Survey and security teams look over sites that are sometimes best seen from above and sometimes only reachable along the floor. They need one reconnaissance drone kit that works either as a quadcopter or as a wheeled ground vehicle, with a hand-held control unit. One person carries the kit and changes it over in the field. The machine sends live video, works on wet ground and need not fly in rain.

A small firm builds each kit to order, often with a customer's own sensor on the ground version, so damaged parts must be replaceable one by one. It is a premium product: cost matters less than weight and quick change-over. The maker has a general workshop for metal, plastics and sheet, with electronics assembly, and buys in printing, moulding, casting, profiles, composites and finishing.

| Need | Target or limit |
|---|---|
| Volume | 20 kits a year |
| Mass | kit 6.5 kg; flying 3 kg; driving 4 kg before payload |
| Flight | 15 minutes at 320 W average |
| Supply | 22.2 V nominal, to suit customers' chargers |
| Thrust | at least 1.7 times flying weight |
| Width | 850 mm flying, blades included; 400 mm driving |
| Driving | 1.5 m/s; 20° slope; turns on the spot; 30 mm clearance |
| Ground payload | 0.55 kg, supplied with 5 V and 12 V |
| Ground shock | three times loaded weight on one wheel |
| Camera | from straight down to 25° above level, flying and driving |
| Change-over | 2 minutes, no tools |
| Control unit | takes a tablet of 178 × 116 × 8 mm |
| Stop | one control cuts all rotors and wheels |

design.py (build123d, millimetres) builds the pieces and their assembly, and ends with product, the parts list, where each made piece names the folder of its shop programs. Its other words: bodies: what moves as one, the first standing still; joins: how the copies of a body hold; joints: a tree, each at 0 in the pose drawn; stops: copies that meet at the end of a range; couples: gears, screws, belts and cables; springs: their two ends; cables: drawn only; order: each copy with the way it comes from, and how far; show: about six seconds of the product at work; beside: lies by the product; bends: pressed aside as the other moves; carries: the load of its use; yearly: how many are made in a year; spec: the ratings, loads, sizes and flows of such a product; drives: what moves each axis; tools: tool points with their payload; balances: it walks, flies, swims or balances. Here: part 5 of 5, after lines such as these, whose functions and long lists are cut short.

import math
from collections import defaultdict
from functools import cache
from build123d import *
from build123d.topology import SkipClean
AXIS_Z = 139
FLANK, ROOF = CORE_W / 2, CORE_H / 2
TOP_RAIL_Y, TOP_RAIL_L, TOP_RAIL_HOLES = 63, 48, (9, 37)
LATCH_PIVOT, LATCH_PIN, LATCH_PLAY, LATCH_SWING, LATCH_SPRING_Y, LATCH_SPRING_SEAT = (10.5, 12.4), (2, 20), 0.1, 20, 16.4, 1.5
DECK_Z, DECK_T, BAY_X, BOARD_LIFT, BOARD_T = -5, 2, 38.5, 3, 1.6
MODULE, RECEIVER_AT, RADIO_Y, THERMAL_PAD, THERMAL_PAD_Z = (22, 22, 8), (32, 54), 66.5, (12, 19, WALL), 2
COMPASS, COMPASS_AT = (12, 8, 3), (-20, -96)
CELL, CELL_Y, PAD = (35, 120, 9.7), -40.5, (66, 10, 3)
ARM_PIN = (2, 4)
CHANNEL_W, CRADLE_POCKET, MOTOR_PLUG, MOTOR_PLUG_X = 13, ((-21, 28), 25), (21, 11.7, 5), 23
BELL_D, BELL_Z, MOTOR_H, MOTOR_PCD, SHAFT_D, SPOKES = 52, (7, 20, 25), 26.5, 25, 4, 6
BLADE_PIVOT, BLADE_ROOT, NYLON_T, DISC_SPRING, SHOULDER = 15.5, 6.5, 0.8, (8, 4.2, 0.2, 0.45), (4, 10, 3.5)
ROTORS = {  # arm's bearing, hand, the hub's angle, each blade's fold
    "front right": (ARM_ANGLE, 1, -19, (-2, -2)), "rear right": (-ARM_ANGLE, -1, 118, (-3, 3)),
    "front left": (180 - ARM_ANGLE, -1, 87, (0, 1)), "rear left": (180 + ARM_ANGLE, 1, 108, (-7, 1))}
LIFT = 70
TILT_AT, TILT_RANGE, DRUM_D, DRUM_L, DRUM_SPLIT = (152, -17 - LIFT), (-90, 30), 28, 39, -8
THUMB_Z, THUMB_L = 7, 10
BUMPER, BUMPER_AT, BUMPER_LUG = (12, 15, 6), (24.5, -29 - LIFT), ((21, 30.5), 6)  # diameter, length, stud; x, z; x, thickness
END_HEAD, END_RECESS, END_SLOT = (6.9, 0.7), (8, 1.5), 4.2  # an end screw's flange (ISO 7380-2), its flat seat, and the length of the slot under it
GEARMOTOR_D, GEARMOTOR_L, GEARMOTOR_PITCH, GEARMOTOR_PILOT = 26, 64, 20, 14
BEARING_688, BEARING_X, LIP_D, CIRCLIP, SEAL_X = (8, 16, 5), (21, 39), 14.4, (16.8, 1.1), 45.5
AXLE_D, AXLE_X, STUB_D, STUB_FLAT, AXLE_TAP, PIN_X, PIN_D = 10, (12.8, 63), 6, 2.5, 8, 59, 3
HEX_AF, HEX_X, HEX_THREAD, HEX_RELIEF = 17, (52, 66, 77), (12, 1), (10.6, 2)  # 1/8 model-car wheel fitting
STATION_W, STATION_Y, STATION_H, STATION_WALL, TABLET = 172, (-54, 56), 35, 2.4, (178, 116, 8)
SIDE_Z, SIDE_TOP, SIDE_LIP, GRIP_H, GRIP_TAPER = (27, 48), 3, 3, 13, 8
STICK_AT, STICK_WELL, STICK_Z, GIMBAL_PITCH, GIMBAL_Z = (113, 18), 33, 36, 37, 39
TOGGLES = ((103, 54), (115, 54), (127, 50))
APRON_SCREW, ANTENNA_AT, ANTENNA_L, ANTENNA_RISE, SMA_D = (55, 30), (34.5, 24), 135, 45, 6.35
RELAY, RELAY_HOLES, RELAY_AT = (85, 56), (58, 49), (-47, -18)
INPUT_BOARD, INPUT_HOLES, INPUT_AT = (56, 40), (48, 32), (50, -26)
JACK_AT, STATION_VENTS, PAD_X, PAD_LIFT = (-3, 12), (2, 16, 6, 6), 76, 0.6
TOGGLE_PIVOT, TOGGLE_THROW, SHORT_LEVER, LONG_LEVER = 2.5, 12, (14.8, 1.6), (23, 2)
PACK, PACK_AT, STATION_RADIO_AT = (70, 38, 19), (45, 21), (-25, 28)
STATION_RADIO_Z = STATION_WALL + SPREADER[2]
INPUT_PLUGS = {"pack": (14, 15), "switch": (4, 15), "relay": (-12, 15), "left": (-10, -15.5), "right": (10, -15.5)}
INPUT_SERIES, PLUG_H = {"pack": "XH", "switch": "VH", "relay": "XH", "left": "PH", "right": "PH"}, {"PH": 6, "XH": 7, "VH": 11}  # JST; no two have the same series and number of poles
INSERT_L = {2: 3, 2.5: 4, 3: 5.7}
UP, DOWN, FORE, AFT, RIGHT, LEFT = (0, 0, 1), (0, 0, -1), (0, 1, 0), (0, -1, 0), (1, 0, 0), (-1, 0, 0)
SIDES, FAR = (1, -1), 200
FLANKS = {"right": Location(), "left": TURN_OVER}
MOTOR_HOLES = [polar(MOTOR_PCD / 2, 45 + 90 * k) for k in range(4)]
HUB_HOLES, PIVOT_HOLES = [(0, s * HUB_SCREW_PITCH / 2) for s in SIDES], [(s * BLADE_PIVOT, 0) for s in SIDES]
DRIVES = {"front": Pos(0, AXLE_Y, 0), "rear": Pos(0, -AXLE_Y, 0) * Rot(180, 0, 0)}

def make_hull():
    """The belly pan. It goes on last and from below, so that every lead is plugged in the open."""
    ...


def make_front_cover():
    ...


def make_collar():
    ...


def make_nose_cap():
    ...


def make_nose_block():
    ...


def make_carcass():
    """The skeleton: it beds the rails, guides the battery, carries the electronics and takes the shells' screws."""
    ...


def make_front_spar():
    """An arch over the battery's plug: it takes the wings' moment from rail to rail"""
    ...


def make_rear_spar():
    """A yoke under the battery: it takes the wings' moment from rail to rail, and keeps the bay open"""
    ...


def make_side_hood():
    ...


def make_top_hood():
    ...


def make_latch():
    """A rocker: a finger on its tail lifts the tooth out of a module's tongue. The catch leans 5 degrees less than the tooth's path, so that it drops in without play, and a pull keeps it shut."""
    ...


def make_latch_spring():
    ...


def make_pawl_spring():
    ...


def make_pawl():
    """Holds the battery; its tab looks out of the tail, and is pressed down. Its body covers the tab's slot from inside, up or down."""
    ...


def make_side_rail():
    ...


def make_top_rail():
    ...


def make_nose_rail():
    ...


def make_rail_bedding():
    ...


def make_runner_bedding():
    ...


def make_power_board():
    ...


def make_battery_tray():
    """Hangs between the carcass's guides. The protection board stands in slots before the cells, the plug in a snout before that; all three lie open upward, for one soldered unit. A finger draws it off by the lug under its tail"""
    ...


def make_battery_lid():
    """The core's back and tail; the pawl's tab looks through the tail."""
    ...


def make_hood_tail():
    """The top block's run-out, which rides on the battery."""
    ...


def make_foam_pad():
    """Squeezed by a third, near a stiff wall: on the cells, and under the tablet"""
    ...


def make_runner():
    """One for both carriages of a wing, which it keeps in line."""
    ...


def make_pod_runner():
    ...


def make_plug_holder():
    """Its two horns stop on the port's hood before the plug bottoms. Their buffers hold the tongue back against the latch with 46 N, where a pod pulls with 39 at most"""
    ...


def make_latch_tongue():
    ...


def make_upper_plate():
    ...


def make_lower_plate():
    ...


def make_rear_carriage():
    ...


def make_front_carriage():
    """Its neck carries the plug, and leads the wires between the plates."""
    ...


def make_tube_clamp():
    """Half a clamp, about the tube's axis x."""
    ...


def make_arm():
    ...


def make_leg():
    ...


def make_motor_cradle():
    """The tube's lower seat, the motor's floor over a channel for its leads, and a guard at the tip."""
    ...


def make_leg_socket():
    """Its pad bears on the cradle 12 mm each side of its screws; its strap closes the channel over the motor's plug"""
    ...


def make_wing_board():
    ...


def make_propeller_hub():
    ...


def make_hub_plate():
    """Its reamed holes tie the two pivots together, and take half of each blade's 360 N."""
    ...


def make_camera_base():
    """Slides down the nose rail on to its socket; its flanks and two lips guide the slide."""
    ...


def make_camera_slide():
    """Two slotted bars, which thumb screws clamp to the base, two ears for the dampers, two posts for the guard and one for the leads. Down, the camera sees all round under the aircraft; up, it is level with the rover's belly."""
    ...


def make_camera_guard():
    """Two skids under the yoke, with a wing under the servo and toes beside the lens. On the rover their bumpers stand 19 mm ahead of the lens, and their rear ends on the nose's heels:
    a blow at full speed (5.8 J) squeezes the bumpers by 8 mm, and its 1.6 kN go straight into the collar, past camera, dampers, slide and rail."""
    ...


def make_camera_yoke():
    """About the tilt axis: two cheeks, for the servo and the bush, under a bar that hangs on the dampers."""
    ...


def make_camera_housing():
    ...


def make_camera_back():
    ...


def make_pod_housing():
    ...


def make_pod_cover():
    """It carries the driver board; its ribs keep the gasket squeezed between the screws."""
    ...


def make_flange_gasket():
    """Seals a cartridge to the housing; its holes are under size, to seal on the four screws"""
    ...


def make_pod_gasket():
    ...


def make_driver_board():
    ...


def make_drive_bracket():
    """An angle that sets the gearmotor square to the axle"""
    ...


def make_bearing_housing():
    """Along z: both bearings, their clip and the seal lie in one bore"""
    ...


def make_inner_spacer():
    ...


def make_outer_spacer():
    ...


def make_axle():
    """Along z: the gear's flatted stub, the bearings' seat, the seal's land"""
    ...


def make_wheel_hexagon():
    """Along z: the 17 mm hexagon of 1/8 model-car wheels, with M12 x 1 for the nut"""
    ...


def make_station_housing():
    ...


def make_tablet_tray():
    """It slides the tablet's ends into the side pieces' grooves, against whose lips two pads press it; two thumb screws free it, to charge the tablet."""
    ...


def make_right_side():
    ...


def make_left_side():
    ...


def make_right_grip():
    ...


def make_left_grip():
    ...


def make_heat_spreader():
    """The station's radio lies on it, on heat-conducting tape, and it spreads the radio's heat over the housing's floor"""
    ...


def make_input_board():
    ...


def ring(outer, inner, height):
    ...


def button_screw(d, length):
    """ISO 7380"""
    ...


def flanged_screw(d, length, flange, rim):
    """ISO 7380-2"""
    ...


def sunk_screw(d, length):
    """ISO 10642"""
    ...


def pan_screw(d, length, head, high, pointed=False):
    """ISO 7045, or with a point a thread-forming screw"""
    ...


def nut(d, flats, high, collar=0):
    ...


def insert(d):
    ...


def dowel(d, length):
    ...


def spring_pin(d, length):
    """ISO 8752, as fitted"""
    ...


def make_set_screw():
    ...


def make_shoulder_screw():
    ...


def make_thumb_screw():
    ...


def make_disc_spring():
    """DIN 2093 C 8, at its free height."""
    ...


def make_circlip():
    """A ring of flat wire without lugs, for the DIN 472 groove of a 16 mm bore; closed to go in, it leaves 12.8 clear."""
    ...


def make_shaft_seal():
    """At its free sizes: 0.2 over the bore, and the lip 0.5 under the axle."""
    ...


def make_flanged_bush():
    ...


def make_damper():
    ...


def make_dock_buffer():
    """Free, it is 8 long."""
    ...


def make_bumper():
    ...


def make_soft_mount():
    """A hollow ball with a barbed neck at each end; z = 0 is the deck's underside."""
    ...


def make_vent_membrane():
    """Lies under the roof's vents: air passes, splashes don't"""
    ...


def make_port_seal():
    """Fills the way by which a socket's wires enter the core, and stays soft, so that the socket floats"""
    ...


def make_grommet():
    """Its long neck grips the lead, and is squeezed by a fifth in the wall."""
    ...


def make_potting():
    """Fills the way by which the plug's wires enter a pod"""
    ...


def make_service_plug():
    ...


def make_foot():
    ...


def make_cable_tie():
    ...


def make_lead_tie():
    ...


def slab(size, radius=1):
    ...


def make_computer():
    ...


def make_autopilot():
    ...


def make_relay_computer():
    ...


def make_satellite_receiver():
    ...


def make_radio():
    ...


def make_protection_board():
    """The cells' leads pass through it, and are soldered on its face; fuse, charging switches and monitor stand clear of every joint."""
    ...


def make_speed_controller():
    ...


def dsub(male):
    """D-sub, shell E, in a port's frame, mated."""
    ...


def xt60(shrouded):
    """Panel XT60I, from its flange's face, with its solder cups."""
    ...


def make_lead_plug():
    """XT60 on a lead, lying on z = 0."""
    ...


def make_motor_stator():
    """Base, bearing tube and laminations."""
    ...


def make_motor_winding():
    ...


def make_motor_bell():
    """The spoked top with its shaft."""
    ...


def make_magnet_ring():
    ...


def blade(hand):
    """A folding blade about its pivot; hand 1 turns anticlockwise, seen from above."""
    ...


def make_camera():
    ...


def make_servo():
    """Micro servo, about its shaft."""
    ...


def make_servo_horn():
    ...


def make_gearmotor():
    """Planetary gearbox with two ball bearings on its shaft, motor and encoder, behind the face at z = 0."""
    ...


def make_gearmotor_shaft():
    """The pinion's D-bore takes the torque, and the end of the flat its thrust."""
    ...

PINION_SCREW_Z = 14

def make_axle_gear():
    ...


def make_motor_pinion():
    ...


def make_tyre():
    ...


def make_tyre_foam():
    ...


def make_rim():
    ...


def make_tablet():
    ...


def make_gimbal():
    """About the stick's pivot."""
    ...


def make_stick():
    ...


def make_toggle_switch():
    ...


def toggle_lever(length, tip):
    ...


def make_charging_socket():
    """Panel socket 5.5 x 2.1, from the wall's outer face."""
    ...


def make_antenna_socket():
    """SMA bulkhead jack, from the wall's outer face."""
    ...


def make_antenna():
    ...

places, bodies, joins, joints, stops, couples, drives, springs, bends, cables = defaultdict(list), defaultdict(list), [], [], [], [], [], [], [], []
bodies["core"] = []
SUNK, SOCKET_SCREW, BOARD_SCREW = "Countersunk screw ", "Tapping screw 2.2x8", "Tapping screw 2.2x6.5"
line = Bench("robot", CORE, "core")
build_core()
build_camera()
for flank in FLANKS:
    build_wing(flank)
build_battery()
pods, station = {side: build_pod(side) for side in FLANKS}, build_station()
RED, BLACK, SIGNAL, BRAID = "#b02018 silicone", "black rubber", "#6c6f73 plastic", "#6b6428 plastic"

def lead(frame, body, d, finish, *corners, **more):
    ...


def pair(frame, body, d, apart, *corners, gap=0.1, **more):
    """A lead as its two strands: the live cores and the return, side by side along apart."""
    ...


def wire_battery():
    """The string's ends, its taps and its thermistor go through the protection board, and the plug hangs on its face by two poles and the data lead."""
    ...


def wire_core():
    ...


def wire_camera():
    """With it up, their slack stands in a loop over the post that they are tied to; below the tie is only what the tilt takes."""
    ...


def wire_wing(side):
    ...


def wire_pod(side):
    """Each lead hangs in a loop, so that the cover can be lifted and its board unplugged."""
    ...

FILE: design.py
def wire_station():
    desk = lambda *args, **more: pair(station.frame, "core", *args, **more)
    plug = {name: (INPUT_AT[0] + x, INPUT_AT[1] + y) for name, (x, y) in INPUT_PLUGS.items()}
    rise = lambda name, z: ((*plug[name], STATION_WALL + BOARD_LIFT + BOARD_T + PLUG_H[INPUT_SERIES[name]]), (*plug[name], z))
    header, lugs, (radio_x, radio_y) = RELAY_AT[1] + 24.5, SIDE_Z[1] - 16, STATION_RADIO_AT
    desk(1.6, LEFT, *rise("pack", 22), (plug["pack"][0], PACK_AT[1] - PACK[1] / 2, 20.5))
    desk(1.3, (1, -1, 0), *rise("switch", 31), (95.4, -5, 32), (95.4, 44, 32), (TOGGLES[0][0], TOGGLES[0][1] - 5, lugs))
    desk(1.4, UP, (JACK_AT[0], STATION_Y[1] - 13, JACK_AT[1]), (JACK_AT[0], 33, JACK_AT[1]), (PACK_AT[0] - PACK[0] / 2, 33, JACK_AT[1]))
    desk(1.8, FORE, *rise("relay", 27), (-26, header, 27), (-26, header, 15.5))
    for side, s in zip(FLANKS, SIDES):
        desk(1.8, (1, -s, 0), *rise(side, 32), (s * 72, -13, 32), (s * 106, -13, 32), (s * 106, STICK_AT[1] - 15, 32))
        for x, y in TOGGLES[side == "right":]:
            desk(1, RIGHT, (min(x, 124), STICK_AT[1] + 15, lugs), (x, y - 5, lugs), hand=s)
        start = (radio_x + 6.8 * s, radio_y + 5)
        lead(station.frame, "core", 1.2, BLACK, (*start, STATION_RADIO_Z + MODULE[2]), (*start, ANTENNA_AT[1]), *([(ANTENNA_AT[0], 36, ANTENNA_AT[1])] if s > 0 else []), (s * ANTENNA_AT[0], STATION_Y[1] - 10, ANTENNA_AT[1]))
    desk(1.4, RIGHT, (radio_x, radio_y - MODULE[1] / 2, 7), (radio_x, header + 2.5, 11))


wire_battery()
wire_core()
wire_camera()
wire_station()
for flank in FLANKS:
    wire_wing(flank)
    wire_pod(flank)

# ---------------------------------------------------------------- pieces

WHITE, GREY, DARK, PALE = "#eef1f4 paint", "#8797a0 paint", "#26282b plastic", "#a9b6bd paint"
CARBON, ALLOY, BRIGHT = "#33363b plastic", "aluminium 6061-T6", "aluminium"
SINTERED = {
    "Hull": WHITE, "Front cover": WHITE, "Collar": GREY, "Nose cap": WHITE, "Nose block": DARK, "Carcass": WHITE, "Side hood": GREY, "Top hood": GREY, "Hood tail": GREY, "Pawl": DARK,
    "Battery tray": WHITE, "Battery lid": WHITE, "Plug holder": "white plastic", "Front carriage": DARK, "Rear carriage": DARK, "Leg socket": DARK,
    "Camera base": DARK, "Camera slide": DARK, "Camera guard": DARK, "Camera yoke": DARK, "Camera housing": DARK, "Camera back": DARK, "Pod housing": WHITE, "Pod cover": "#c3ccd2 paint",
    "Station housing": DARK, "Tablet tray": DARK, "Right side": PALE, "Left side": PALE, "Right grip": GREY, "Left grip": GREY}
MADE = {
    **{name: ("PA12", finish) for name, finish in SINTERED.items()},
    **{name: ("aluminium 6063-T6", BRIGHT) for name in ("Side rail", "Top rail", "Nose rail", "Drive bracket")},
    **{name: ("phenolic laminate", CARBON) for name in ("Upper plate", "Lower plate", "Arm", "Leg")},
    **{name: (ALLOY, BRIGHT) for name in ("Front spar", "Rear spar", "Tube clamp", "Motor cradle", "Propeller hub", "Hub plate", "Bearing housing", "Inner spacer", "Outer spacer", "Wheel hexagon", "Heat spreader")},
    **{name: ("FR4", "green plastic") for name in ("Power board", "Wing board", "Driver board", "Input board")},
    **{name: ("stainless steel 304", "stainless steel") for name in ("Latch spring", "Pawl spring", "Latch tongue")},
    "Latch": (ALLOY, "#3cc8c8 paint"),
    "Axle": ("stainless steel 303", "stainless steel"), **{name: ("acetal (POM)", "white plastic") for name in ("Runner", "Pod runner")},
    **{name: ("foam", "grey foam") for name in ("Foam pad", "Pod gasket", "Flange gasket")}}

BUTTON_SCREWS, SUNK_SCREWS = (6, 8, 12, 18, 20, 25, 30), ((2, 6), (2.5, 6), (2.5, 8), (3, 12))
STANDARD = {
    **{f"Button screw M3x{n}": f"ISO7380 M3x{n}" for n in BUTTON_SCREWS}, **{f"{SUNK}M{d}x{n}": f"ISO10642 M{d}x{n}" for d, n in SUNK_SCREWS},
    **{f"Tapping screw {size}": f"TAPPING {size}" for size in ("2.2x6.5", "2.2x8")}, **{f"Insert M{d}": f"INSERT M{d}x{n}" for d, n in INSERT_L.items()},
    "Pan screw M2x4": "ISO7045 M2x4", "Lock nut M3": "ISO10511 M3", "Washer M3": "ISO7089 M3", "Set screw": "ISO4026 M3x4",
    "Nylon washer": "NYLON M4", "Latch pin": "ISO2338 2x20", "Charging socket": "JACK 5.5x2.1",
    "Axle bearing outer ring": "BEARING 688", "Axle bearing inner ring": "BEARING 688"}


def thread(d, pitch, start, end, male=False):
    return {"male": male, "d": d, "pitch": pitch, "from": list(start), "to": list(end)}


def bought(name, material, finish, grams, *threads, **more):
    return {"bought": name, "material": material, "finish": finish, "grams": grams, **({"threads": list(threads)} if threads else {}), **more}


MOTOR, GEARMOTOR = "brushless outrunner motor 4408, 400 rpm/V, 22 V 300 W", "geared DC motor 26 mm, 24 V 18 W, 35:1, 1.8 N m, 6 mm D-shaft for 140 N of running side load, with magnetic encoder for 3.3 V"
MICRO_SERVO, WHEEL, GIMBAL = "metal-geared micro servo 5 V 2 W", "1/8 model-car wheel 140 x 60, glued, 17 mm hexagon", "two-axis Hall stick gimbal 3.3 V, sprung to centre"
TOGGLE = "miniature toggle switch 3 A, on-off-on, M6 x 0.75 bush"
BOUGHT = {
    "Arm pin": bought("spring pin ISO 8752, 2 x 4", "spring steel", "blackened steel", 0.06),
    "Axle pin": bought("spring pin ISO 8752, 3 x 16", "stainless steel", "stainless steel", 0.55),
    "Sealing screw M3x8": bought("self-sealing flanged button screw M3 x 8, silicone ring under its flange", "stainless steel", "stainless steel", 0.7, thread(3, 0.5, (0, 0, 0), (0, 0, -8), True)),
    "Sealing screw M3x20": bought("self-sealing countersunk screw M3 x 20, silicone ring under its head", "stainless steel", "stainless steel", 1.2, thread(3, 0.5, (0, 0, -1.9), (0, 0, -20), True)),
    "Potting": bought("polyurethane potting resin", "resin", "black plastic", 0.3),
    "Rail bedding": bought("aluminium-filled epoxy shim paste", "resin", "grey plastic", 0.07),
    "Runner bedding": bought("aluminium-filled epoxy shim paste", "resin", "grey plastic", 0.08),
    "Dock buffer": bought("round rubber cord 4 mm, 80 Shore A, 8 long", "rubber NBR", "black rubber", 0.13),
    "Bumper": bought("cylindrical rubber buffer 12 x 15, 70 Shore A, with an M3 x 6 stud", "rubber NR", "black rubber", 3, thread(3, 0.5, (0, 0, 0), (0, 0, -BUMPER[2]), True)),
    "Port seal": bought("soft polyurethane potting resin", "resin", "black plastic", 0.25),
    "Service plug": bought("snap-in M8 cable socket, 4 poles, 4 A", "PA6", "black plastic", 2),
    "Socket nut": bought("panel nut M8 x 1", "brass", "nickel", 0.6, thread(8, 1, (0, 0, 0), (0, 0, 2))),
    "Port socket": bought("blind-mating D-sub socket, shell E, 9 turned contacts of 7.5 A", "steel", "zinc steel", 6),
    "Port plug": bought("D-sub plug, shell E, 9 turned contacts of 7.5 A", "steel", "zinc steel", 6),
    "Battery socket": bought("male XT60I panel connector 60 A with signal pin, flange 34 x 12", "PA6", "#e8b820 plastic", 5),
    "Battery plug": bought("female XT60I panel connector 60 A with signal pin, flange 34 x 12", "PA6", "#e8b820 plastic", 5),
    "Lead plug": bought("female XT60 connector 60 A", "PA6", "#e0c840 plastic", 4),
    "Cell": bought("lithium-polymer pouch cell 3.7 V 4.5 Ah, 15 C", "aluminium", "aluminium", 89),
    "Protection board": bought("6S flight battery protection, balancing and monitor board 60 A, with 80 A fuse, thermistor and one-wire data output; it cuts charging only", "FR4", "green plastic", 14),
    "Companion computer": bought("single-board computer 65 x 30 with two USB hosts, 5 V 3 W", "FR4", "green plastic", 12),
    "Autopilot": bought("autopilot 30.5 mm with inertial unit and barometer, 5 V 1 W", "FR4", "black plastic", 10),
    "Soft mount": bought("hollow autopilot damping ball 7 mm, 20 Shore A, 0.15 N/mm", "silicone", "red silicone", 0.15),
    "Satellite receiver": bought("satellite receiver with patch antenna, 5 V 0.3 W", "FR4", "#b98868 plastic", 9),
    "Compass": bought("three-axis compass module, I2C, 5 V 0.01 W", "FR4", "blue plastic", 1),
    "Thermal pad": bought("self-adhesive gap pad 19 x 12 x 2.5, 3 W/m K", "silicone", "#8fa3b8 rubber", 1.5),
    "Vent membrane": bought("self-adhesive vent membrane of expanded PTFE, 17 mm, 13.2 clear", "foam", "white plastic", 0.05),
    "Radio": bought("2.4 GHz data and video radio with chip antenna and two aerial sockets, 5 V 2 W", "aluminium", "aluminium", 9),
    "Motor plug": bought("MR30 connector, three poles of 15 A, 30 A peak, a mated pair", "PA6", "#e0c840 plastic", 3),
    "Speed controller": bought("brushless speed controller 6S 30 A, DShot, with a current limit that is set to 13.5 A", "FR4", "black plastic", 8),
    "Cable tie": bought("cable tie 2.5 x 100", "PA6", "black plastic", 0.2, flexible=True),
    "Lead tie": bought("cable tie 2.5 x 100", "PA6", "black plastic", 0.1, flexible=True),
    "Foot": bought("rubber ball foot 18 for 10 mm tube", "rubber", "black rubber", 3.5),
    "Motor stator": bought(MOTOR, "steel", "blackened steel", 52, *[thread(3, 0.5, (x, y, 0), (x, y, 4.5)) for x, y in MOTOR_HOLES]),
    "Motor winding": bought(MOTOR, "copper", "copper", 28),
    "Motor bell": bought(MOTOR, "aluminium", "#7fa9ba paint", 13, *[thread(3, 0.5, (x, y, MOTOR_H), (x, y, MOTOR_H - 5)) for x, y in HUB_HOLES]),
    "Magnet ring": bought(MOTOR, "steel", "black paint", 36),
    "Motor bearing outer ring": bought(MOTOR, "steel", "steel", 0.7),
    "Motor bearing inner ring": bought(MOTOR, "steel", "steel", 0.3),
    "Anticlockwise blade": bought("folding propeller blade 13 x 4.8, anticlockwise", "PA6-GF30", "#39444d plastic", 10),
    "Clockwise blade": bought("folding propeller blade 13 x 4.8, clockwise", "PA6-GF30", "#39444d plastic", 10),
    "Disc spring": bought("disc spring DIN 2093 C 8, 8 x 4.2 x 0.2", "spring steel", "blackened steel", 0.06, flexible=True),
    "Wheel nut": bought("self-locking model-car wheel nut M12 x 1, nylon insert", "aluminium", "#2a2a2c paint", 3, thread(*HEX_THREAD, (0, 0, 0), (0, 0, 7))),
    "Shoulder screw": bought("low-head shoulder screw 4 x 10, M3", "stainless steel", "stainless steel", 1.6, thread(3, 0.5, (0, 0, -SHOULDER[1]), (0, 0, -sum(SHOULDER[1:])), True)),
    "Thumb screw": bought("knurled thumb screw M3 x 10", "stainless steel", "blackened steel", 1.4, thread(3, 0.5, (0, 0, 0), (0, 0, -THUMB_L), True)),
    "Flanged bush": bought("flanged plain bush 4 x 5.5 x 6", "acetal (POM)", "#d8cc90 plastic", 0.2),
    "Damper": bought("gimbal damping ball 9 mm", "silicone", "black rubber", 0.5),
    "Camera": bought("19 mm HD USB camera 5 V 1 W, 90 degrees wide", "ABS", "black plastic", 9),
    "Servo": bought(MICRO_SERVO, "ABS", "black plastic", 12.5),
    "Servo horn": bought(MICRO_SERVO, "aluminium", "aluminium", 1),
    "Gearmotor": bought(GEARMOTOR, "steel", "zinc steel", 135, *[thread(3, 0.5, (s * GEARMOTOR_PITCH / 2, 0, 0), (s * GEARMOTOR_PITCH / 2, 0, -5)) for s in SIDES]),
    "Gearmotor shaft": bought(GEARMOTOR, "steel", "steel", 4.5),
    "Motor pinion": bought("mitre gear, module 1, 20 teeth, hardened, 6 mm D-bore and set screw", "steel C45", "blackened steel", 11, thread(3, 0.5, (6.5, 0, PINION_SCREW_Z), (STUB_FLAT, 0, PINION_SCREW_Z))),
    "Axle gear": bought("mitre gear, module 1, 20 teeth, hardened, 6 mm D-bore", "steel C45", "blackened steel", 11),
    "Circlip": bought("internal retaining ring of flat wire, without lugs, 16 mm bore, for a groove 16.8 x 1.1", "spring steel", "blackened steel", 0.5, flexible=True),
    "Shaft seal": bought("shaft seal 10 x 16 x 4", "rubber NBR", "black rubber", 0.8),
    "Grommet": bought("sealing strain-relief grommet for a 5.6 mm lead in an 8 mm hole", "rubber", "black rubber", 0.5),
    "Rim": bought(WHEEL, "PA6", "#17181a plastic", 50),
    "Tyre": bought(WHEEL, "rubber", "#343434 rubber", 105),
    "Tyre foam": bought(WHEEL, "foam", "grey foam", 18),
    "Tablet": bought("7 inch tablet computer, cordless, with its own battery and Wi-Fi", "aluminium", "#39434c plastic", 270),
    "Relay computer": bought("single-board computer 85 x 56, 5 V 5 W", "FR4", "green plastic", 45),
    "Station pack": bought("lithium-ion pack 7.4 V 3.4 Ah with protection, thermistor and charging lead", "PVC", "blue plastic", 100),
    "Gimbal": bought(GIMBAL, "PA6", "black plastic", 22),
    "Stick": bought(GIMBAL, "aluminium", "#2a2a2c paint", 8),
    "Toggle switch": bought(TOGGLE, "steel", "steel", 3.4, thread(6, 0.75, (0, 0, 5), (0, 0, -SIDE_TOP), True)),
    "Toggle lever": bought(TOGGLE, "brass", "nickel", 0.6),
    "Long toggle lever": bought(TOGGLE, "brass", "black paint", 1.2),
    "Toggle nut": bought("panel nut M6 x 0.75", "brass", "nickel", 0.3, thread(6, 0.75, (0, 0, 0), (0, 0, 1.6))),
    "Antenna socket": bought("SMA bulkhead jack", "brass", "brass", 3, thread(SMA_D, 0.706, (0, 0, 9), (0, 0, -STATION_WALL), True)),
    "Antenna nut": bought("SMA nut 1/4-36", "brass", "brass", 0.4, thread(SMA_D, 0.706, (0, 0, 0), (0, 0, 1.8))),
    "Antenna": bought("2.4 GHz rod antenna, SMA", "ABS", "black plastic", 14, thread(SMA_D, 0.706, (0, 0, 3), (0, 0, 9)))}

folder = lambda name: name.lower().replace(" ", "_")
copies = lambda name, shape: [place * shape for place in places[name]]

if __name__ == "__main__":
    assembly = Compound(children=[
        *copies("Hull", make_hull()),  # Hull
        *copies("Front cover", make_front_cover()),  # Front cover
        *copies("Collar", make_collar()),  # Collar
        *copies("Nose cap", make_nose_cap()),  # Nose cap
        *copies("Nose block", make_nose_block()),  # Nose block
        *copies("Carcass", make_carcass()),  # Carcass
        *copies("Side hood", make_side_hood()),  # Side hood
        *copies("Top hood", make_top_hood()),  # Top hood
        *copies("Hood tail", make_hood_tail()),  # Hood tail
        *copies("Pawl", make_pawl()),  # Pawl
        *copies("Battery tray", make_battery_tray()),  # Battery tray
        *copies("Battery lid", make_battery_lid()),  # Battery lid
        *copies("Plug holder", make_plug_holder()),  # Plug holder
        *copies("Front carriage", make_front_carriage()),  # Front carriage
        *copies("Rear carriage", make_rear_carriage()),  # Rear carriage
        *copies("Leg socket", make_leg_socket()),  # Leg socket
        *copies("Camera base", make_camera_base()),  # Camera base
        *copies("Camera slide", make_camera_slide()),  # Camera slide
        *copies("Camera guard", make_camera_guard()),  # Camera guard
        *copies("Camera yoke", make_camera_yoke()),  # Camera yoke
        *copies("Camera housing", make_camera_housing()),  # Camera housing
        *copies("Camera back", make_camera_back()),  # Camera back
        *copies("Pod housing", make_pod_housing()),  # Pod housing
        *copies("Pod cover", make_pod_cover()),  # Pod cover
        *copies("Station housing", make_station_housing()),  # Station housing
        *copies("Tablet tray", make_tablet_tray()),  # Tablet tray
        *copies("Right side", make_right_side()),  # Right side
        *copies("Left side", make_left_side()),  # Left side
        *copies("Right grip", make_right_grip()),  # Right grip
        *copies("Left grip", make_left_grip()),  # Left grip
        *copies("Side rail", make_side_rail()),  # Side rail
        *copies("Top rail", make_top_rail()),  # Top rail
        *copies("Nose rail", make_nose_rail()),  # Nose rail
        *copies("Front spar", make_front_spar()),  # Front spar
        *copies("Rear spar", make_rear_spar()),  # Rear spar
        *copies("Drive bracket", make_drive_bracket()),  # Drive bracket
        *copies("Upper plate", make_upper_plate()),  # Upper plate
        *copies("Lower plate", make_lower_plate()),  # Lower plate
        *copies("Arm", make_arm()),  # Arm
        *copies("Leg", make_leg()),  # Leg
        *copies("Tube clamp", make_tube_clamp()),  # Tube clamp
        *copies("Motor cradle", make_motor_cradle()),  # Motor cradle
        *copies("Propeller hub", make_propeller_hub()),  # Propeller hub
        *copies("Hub plate", make_hub_plate()),  # Hub plate
        *copies("Bearing housing", make_bearing_housing()),  # Bearing housing
        *copies("Inner spacer", make_inner_spacer()),  # Inner spacer
        *copies("Outer spacer", make_outer_spacer()),  # Outer spacer
        *copies("Wheel hexagon", make_wheel_hexagon()),  # Wheel hexagon
        *copies("Heat spreader", make_heat_spreader()),  # Heat spreader
        *copies("Power board", make_power_board()),  # Power board
        *copies("Wing board", make_wing_board()),  # Wing board
        *copies("Driver board", make_driver_board()),  # Driver board
        *copies("Input board", make_input_board()),  # Input board
        *copies("Latch spring", make_latch_spring()),  # Latch spring
        *copies("Pawl spring", make_pawl_spring()),  # Pawl spring
        *copies("Latch tongue", make_latch_tongue()),  # Latch tongue
        *copies("Latch", make_latch()),  # Latch
        *copies("Axle", make_axle()),  # Axle
        *copies("Runner", make_runner()),  # Runner
        *copies("Pod runner", make_pod_runner()),  # Pod runner
        *copies("Foam pad", make_foam_pad()),  # Foam pad
        *copies("Pod gasket", make_pod_gasket()),  # Pod gasket
        *copies("Flange gasket", make_flange_gasket()),  # Flange gasket
        *copies("Button screw M3x6", button_screw(3, 6)),  # Button screw M3x6
        *copies("Button screw M3x8", button_screw(3, 8)),  # Button screw M3x8
        *copies("Button screw M3x12", button_screw(3, 12)),  # Button screw M3x12
        *copies("Button screw M3x18", button_screw(3, 18)),  # Button screw M3x18
        *copies("Button screw M3x20", button_screw(3, 20)),  # Button screw M3x20
        *copies("Button screw M3x25", button_screw(3, 25)),  # Button screw M3x25
        *copies("Button screw M3x30", button_screw(3, 30)),  # Button screw M3x30
        *copies("Countersunk screw M2x6", sunk_screw(2, 6)),  # Countersunk screw M2x6
        *copies("Countersunk screw M2.5x6", sunk_screw(2.5, 6)),  # Countersunk screw M2.5x6
        *copies("Countersunk screw M2.5x8", sunk_screw(2.5, 8)),  # Countersunk screw M2.5x8
        *copies("Countersunk screw M3x12", sunk_screw(3, 12)),  # Countersunk screw M3x12
        *copies("Tapping screw 2.2x6.5", pan_screw(2.2, 6.5, 4.2, 1.8, pointed=True)),  # Tapping screw 2.2x6.5
        *copies("Tapping screw 2.2x8", pan_screw(2.2, 8, 4.2, 1.8, pointed=True)),  # Tapping screw 2.2x8
        *copies("Insert M2", insert(2)),  # Insert M2
        *copies("Insert M2.5", insert(2.5)),  # Insert M2.5
        *copies("Insert M3", insert(3)),  # Insert M3
        *copies("Pan screw M2x4", pan_screw(2, 4, 4, 1.6)),  # Pan screw M2x4
        *copies("Lock nut M3", nut(3, 5.5, 2.4, 1.6)),  # Lock nut M3
        *copies("Washer M3", ring(7, 3.2, 0.5)),  # Washer M3
        *copies("Set screw", make_set_screw()),  # Set screw
        *copies("Nylon washer", ring(9, 4.3, NYLON_T)),  # Nylon washer
        *copies("Latch pin", dowel(*LATCH_PIN)),  # Latch pin
        *copies("Charging socket", make_charging_socket()),  # Charging socket
        *copies("Axle bearing outer ring", ring(BEARING_688[1], 11, BEARING_688[2])),  # Axle bearing outer ring
        *copies("Axle bearing inner ring", ring(10.6, BEARING_688[0], BEARING_688[2])),  # Axle bearing inner ring
        *copies("Arm pin", spring_pin(*ARM_PIN)),  # Arm pin
        *copies("Axle pin", spring_pin(PIN_D, 16)),  # Axle pin
        *copies("Sealing screw M3x8", flanged_screw(3, 8, *END_HEAD)),  # Sealing screw M3x8
        *copies("Sealing screw M3x20", sunk_screw(3, 20)),  # Sealing screw M3x20
        *copies("Potting", make_potting()),  # Potting
        *copies("Port seal", make_port_seal()),  # Port seal
        *copies("Rail bedding", make_rail_bedding()),  # Rail bedding
        *copies("Runner bedding", make_runner_bedding()),  # Runner bedding
        *copies("Dock buffer", make_dock_buffer()),  # Dock buffer
        *copies("Bumper", make_bumper()),  # Bumper
        *copies("Service plug", make_service_plug()),  # Service plug
        *copies("Socket nut", nut(8, 10, 2)),  # Socket nut
        *copies("Port socket", dsub(male=False)),  # Port socket
        *copies("Port plug", dsub(male=True)),  # Port plug
        *copies("Battery socket", xt60(shrouded=True)),  # Battery socket
        *copies("Battery plug", xt60(shrouded=False)),  # Battery plug
        *copies("Lead plug", make_lead_plug()),  # Lead plug
        *copies("Cell", slab(CELL)),  # Cell
        *copies("Protection board", make_protection_board()),  # Protection board
        *copies("Companion computer", make_computer()),  # Companion computer
        *copies("Autopilot", make_autopilot()),  # Autopilot
        *copies("Soft mount", make_soft_mount()),  # Soft mount
        *copies("Satellite receiver", make_satellite_receiver()),  # Satellite receiver
        *copies("Compass", slab(COMPASS)),  # Compass
        *copies("Radio", make_radio()),  # Radio
        *copies("Thermal pad", slab(THERMAL_PAD)),  # Thermal pad
        *copies("Vent membrane", make_vent_membrane()),  # Vent membrane
        *copies("Motor plug", slab(MOTOR_PLUG)),  # Motor plug
        *copies("Speed controller", make_speed_controller()),  # Speed controller
        *copies("Cable tie", make_cable_tie()),  # Cable tie
        *copies("Lead tie", make_lead_tie()),  # Lead tie
        *copies("Foot", make_foot()),  # Foot
        *copies("Motor stator", make_motor_stator()),  # Motor stator
        *copies("Motor winding", make_motor_winding()),  # Motor winding
        *copies("Motor bell", make_motor_bell()),  # Motor bell
        *copies("Magnet ring", make_magnet_ring()),  # Magnet ring
        *copies("Motor bearing outer ring", ring(9, 6, 4)),  # Motor bearing outer ring
        *copies("Motor bearing inner ring", ring(5.6, SHAFT_D, 4)),  # Motor bearing inner ring

        *copies("Anticlockwise blade", blade(1)),  # Anticlockwise blade
        *copies("Clockwise blade", blade(-1)),  # Clockwise blade
        *copies("Disc spring", make_disc_spring()),  # Disc spring
        *copies("Wheel nut", nut(HEX_THREAD[0], HEX_AF, 5, 2)),  # Wheel nut
        *copies("Shoulder screw", make_shoulder_screw()),  # Shoulder screw
        *copies("Thumb screw", make_thumb_screw()),  # Thumb screw
        *copies("Flanged bush", make_flanged_bush()),  # Flanged bush
        *copies("Damper", make_damper()),  # Damper
        *copies("Camera", make_camera()),  # Camera
        *copies("Servo", make_servo()),  # Servo
        *copies("Servo horn", make_servo_horn()),  # Servo horn
        *copies("Gearmotor", make_gearmotor()),  # Gearmotor
        *copies("Gearmotor shaft", make_gearmotor_shaft()),  # Gearmotor shaft
        *copies("Motor pinion", make_motor_pinion()),  # Motor pinion
        *copies("Axle gear", make_axle_gear()),  # Axle gear
        *copies("Circlip", make_circlip()),  # Circlip
        *copies("Shaft seal", make_shaft_seal()),  # Shaft seal
        *copies("Grommet", make_grommet()),  # Grommet
        *copies("Rim", make_rim()),  # Rim
        *copies("Tyre", make_tyre()),  # Tyre
        *copies("Tyre foam", make_tyre_foam()),  # Tyre foam
        *copies("Tablet", make_tablet()),  # Tablet
        *copies("Relay computer", make_relay_computer()),  # Relay computer
        *copies("Station pack", slab(PACK, 3)),  # Station pack
        *copies("Gimbal", make_gimbal()),  # Gimbal
        *copies("Stick", make_stick()),  # Stick
        *copies("Toggle switch", make_toggle_switch()),  # Toggle switch
        *copies("Toggle lever", toggle_lever(*SHORT_LEVER)),  # Toggle lever
        *copies("Long toggle lever", toggle_lever(*LONG_LEVER)),  # Long toggle lever
        *copies("Toggle nut", nut(6, 8, 1.6)),  # Toggle nut
        *copies("Antenna socket", make_antenna_socket()),  # Antenna socket
        *copies("Antenna nut", nut(SMA_D, 8, 1.8)),  # Antenna nut
        *copies("Antenna", make_antenna()),  # Antenna
    ])

SPIN = {f"{corner} rotor": 1080 * hand for corner, (_, hand, _, _) in ROTORS.items()}
sticks = lambda push, steer: {"left stick.tilt": push, "right stick.lean": steer}
roll = lambda left, right: {f"{end} {side} wheel": turn * (1 if end == "front" else -1) for end in DRIVES for side, turn in (("left", left), ("right", -right))}

product = {
    "name": "Modular air and ground reconnaissance robot",
    "yearly": 20,
    "pieces": {**{name: {"folder": folder(name), "material": material, "finish": finish} for name, (material, finish) in MADE.items()}, **{name: {"bought": size, **({"finish": "stainless steel"} if size.startswith(("ISO7380", "ISO10642")) else {})} for name, size in STANDARD.items()}, **BOUGHT},
    "bodies": bodies,
    "joins": joins,
    "joints": joints, "stops": stops, "couples": couples, "springs": springs, "bends": bends, "drives": drives, "order": line.steps,
    # Rails
    #   22.2 V, 54 A at most: six cells, through their protection board and the XT60I to the power board's shunt; the pack is charged by the same way
    #     Only the 80 A fuse can break the discharge. The board balances, stops charging on a full or hot cell, and reports every cell and the thermistor by the plug's signal pin to the autopilot, which warns, returns and lands
    #   22.2 V, 27 A to each side port for a few seconds, 7 A in hover: a 30 A fuse and three P-channel switches; four contacts each way, the ninth is the single-wire bus; a pod has its own 5 A fuse
    #   3.3 V in each wing and pod, for its controller and encoders. Each bus is open-drain, pulled up to the autopilot's 3.3 V arming line, with 100 ohms and an ESD diode at both ends: at 27 A a wing reads 3.1 V, and needs 2.3
    #   5 V, 3 A, behind a 2 A fuse of its own, inside the core only: autopilot (which feeds the satellite receiver and the compass), companion computer (which feeds the radio)
    #   5 V, 3 A, a second converter behind the payload's 5 A fuse: the nose port, for the camera and its servo, and the top port
    #   12 V, 3 A, behind the payload's fuse too: the top port, whose two supplies return by two contacts and wires
    #   7.4 V in the ground station, charged by its socket; by a 3 A fuse and the main switch (the long lever on the right) to 5 V, 3 A (relay computer, radio) and 3.3 V (sticks, switches)
    #     The input board measures the pack, sends the reading to the tablet, and sounds its buzzer from 7.0 V, about 20 minutes before the end
    #   The tablet has its own cell, and speaks to the relay computer by Wi-Fi
    # Drives and sensors
    #   Rotor motors, 17 A at peak in the phases: a 30 A speed controller each, limited to 13.5 A from the supply, on a three-pole socket of the wing board (plus, throttle, minus); three phases through the arm to a plug under the motor; no sensor, no brake
    #   Gearmotors, limited for a short time to 2 A, which gives 1.35 N m at the wheel, and then to 0.75 A: a bridge each on the pod's driver board, which reads the encoder by a four-core lead on the same plug, and brakes by shorting
    #   Camera, 0.2 A: 5 V and ground from the power board, and its video by a twisted USB pair to the companion computer, which gives it to the radio: four contacts of the nose port
    #   Camera servo, 0.7 A: its own 5 V and ground, and pulses from the companion computer: three more
    #   The compass lies in the tail, 70 mm and more from every lead that carries motor current; in hover they give it about 1 uT
    #   Each pod's braided lead feeds it, through a diode, and programs it when it is off the core
    # Stop: the station's stop switch (the long lever on the left) makes the autopilot drop its arming line, and both side ports and both buses go dead; on a lost link it first halts or lands
    #   A pod's two brake relays are held open by a transistor that its bus keeps on: within 20 ms of the stop they fall shut and short the motors, whatever these feed back
    "cables": cables,
    "beside": ["Tyre-1", "Tyre-3", "Station housing-1"],
    "balances": True,  # it flies
    "tools": [{"on": "Top rail-1", "at": [0, TOP_RAIL_Y + TOP_RAIL_L / 2, AXIS_Z + ROOF], "payload_kg": 0.55}],  # on the ground; in the air the camera is the whole payload
    "carries": [{"on": ["Top rail-1"], "newtons": 5.4}],
    "show": [
        {"move": {"right latch": LATCH_SWING}, "seconds": 0.3}, {"move": {"right slide": 110, "camera lift": LIFT}, "seconds": 0.7}, {"move": {"right slide": 0, "camera lift": 0}, "seconds": 0.7}, {"move": {"right latch": 0}, "seconds": 0.3},
        {"move": {**SPIN, "camera tilt": TILT_RANGE[0], **roll(360, 360), **sticks(20, 0)}, "seconds": 2.2, "steady": True},
        {"move": {**{name: 2 * turn for name, turn in SPIN.items()}, "camera tilt": TILT_RANGE[1], **roll(720, 0), **sticks(10, 20)}, "seconds": 2.2, "steady": True}],
    "spec": {"grams": 5600, "volts": 22.2, "watts": 320, "run_hours": 0.25,
             "loads": [{"on": f"Motor cradle-{k}", "newtons": 12.5, "way": UP} for k in (1, 2)]},
}
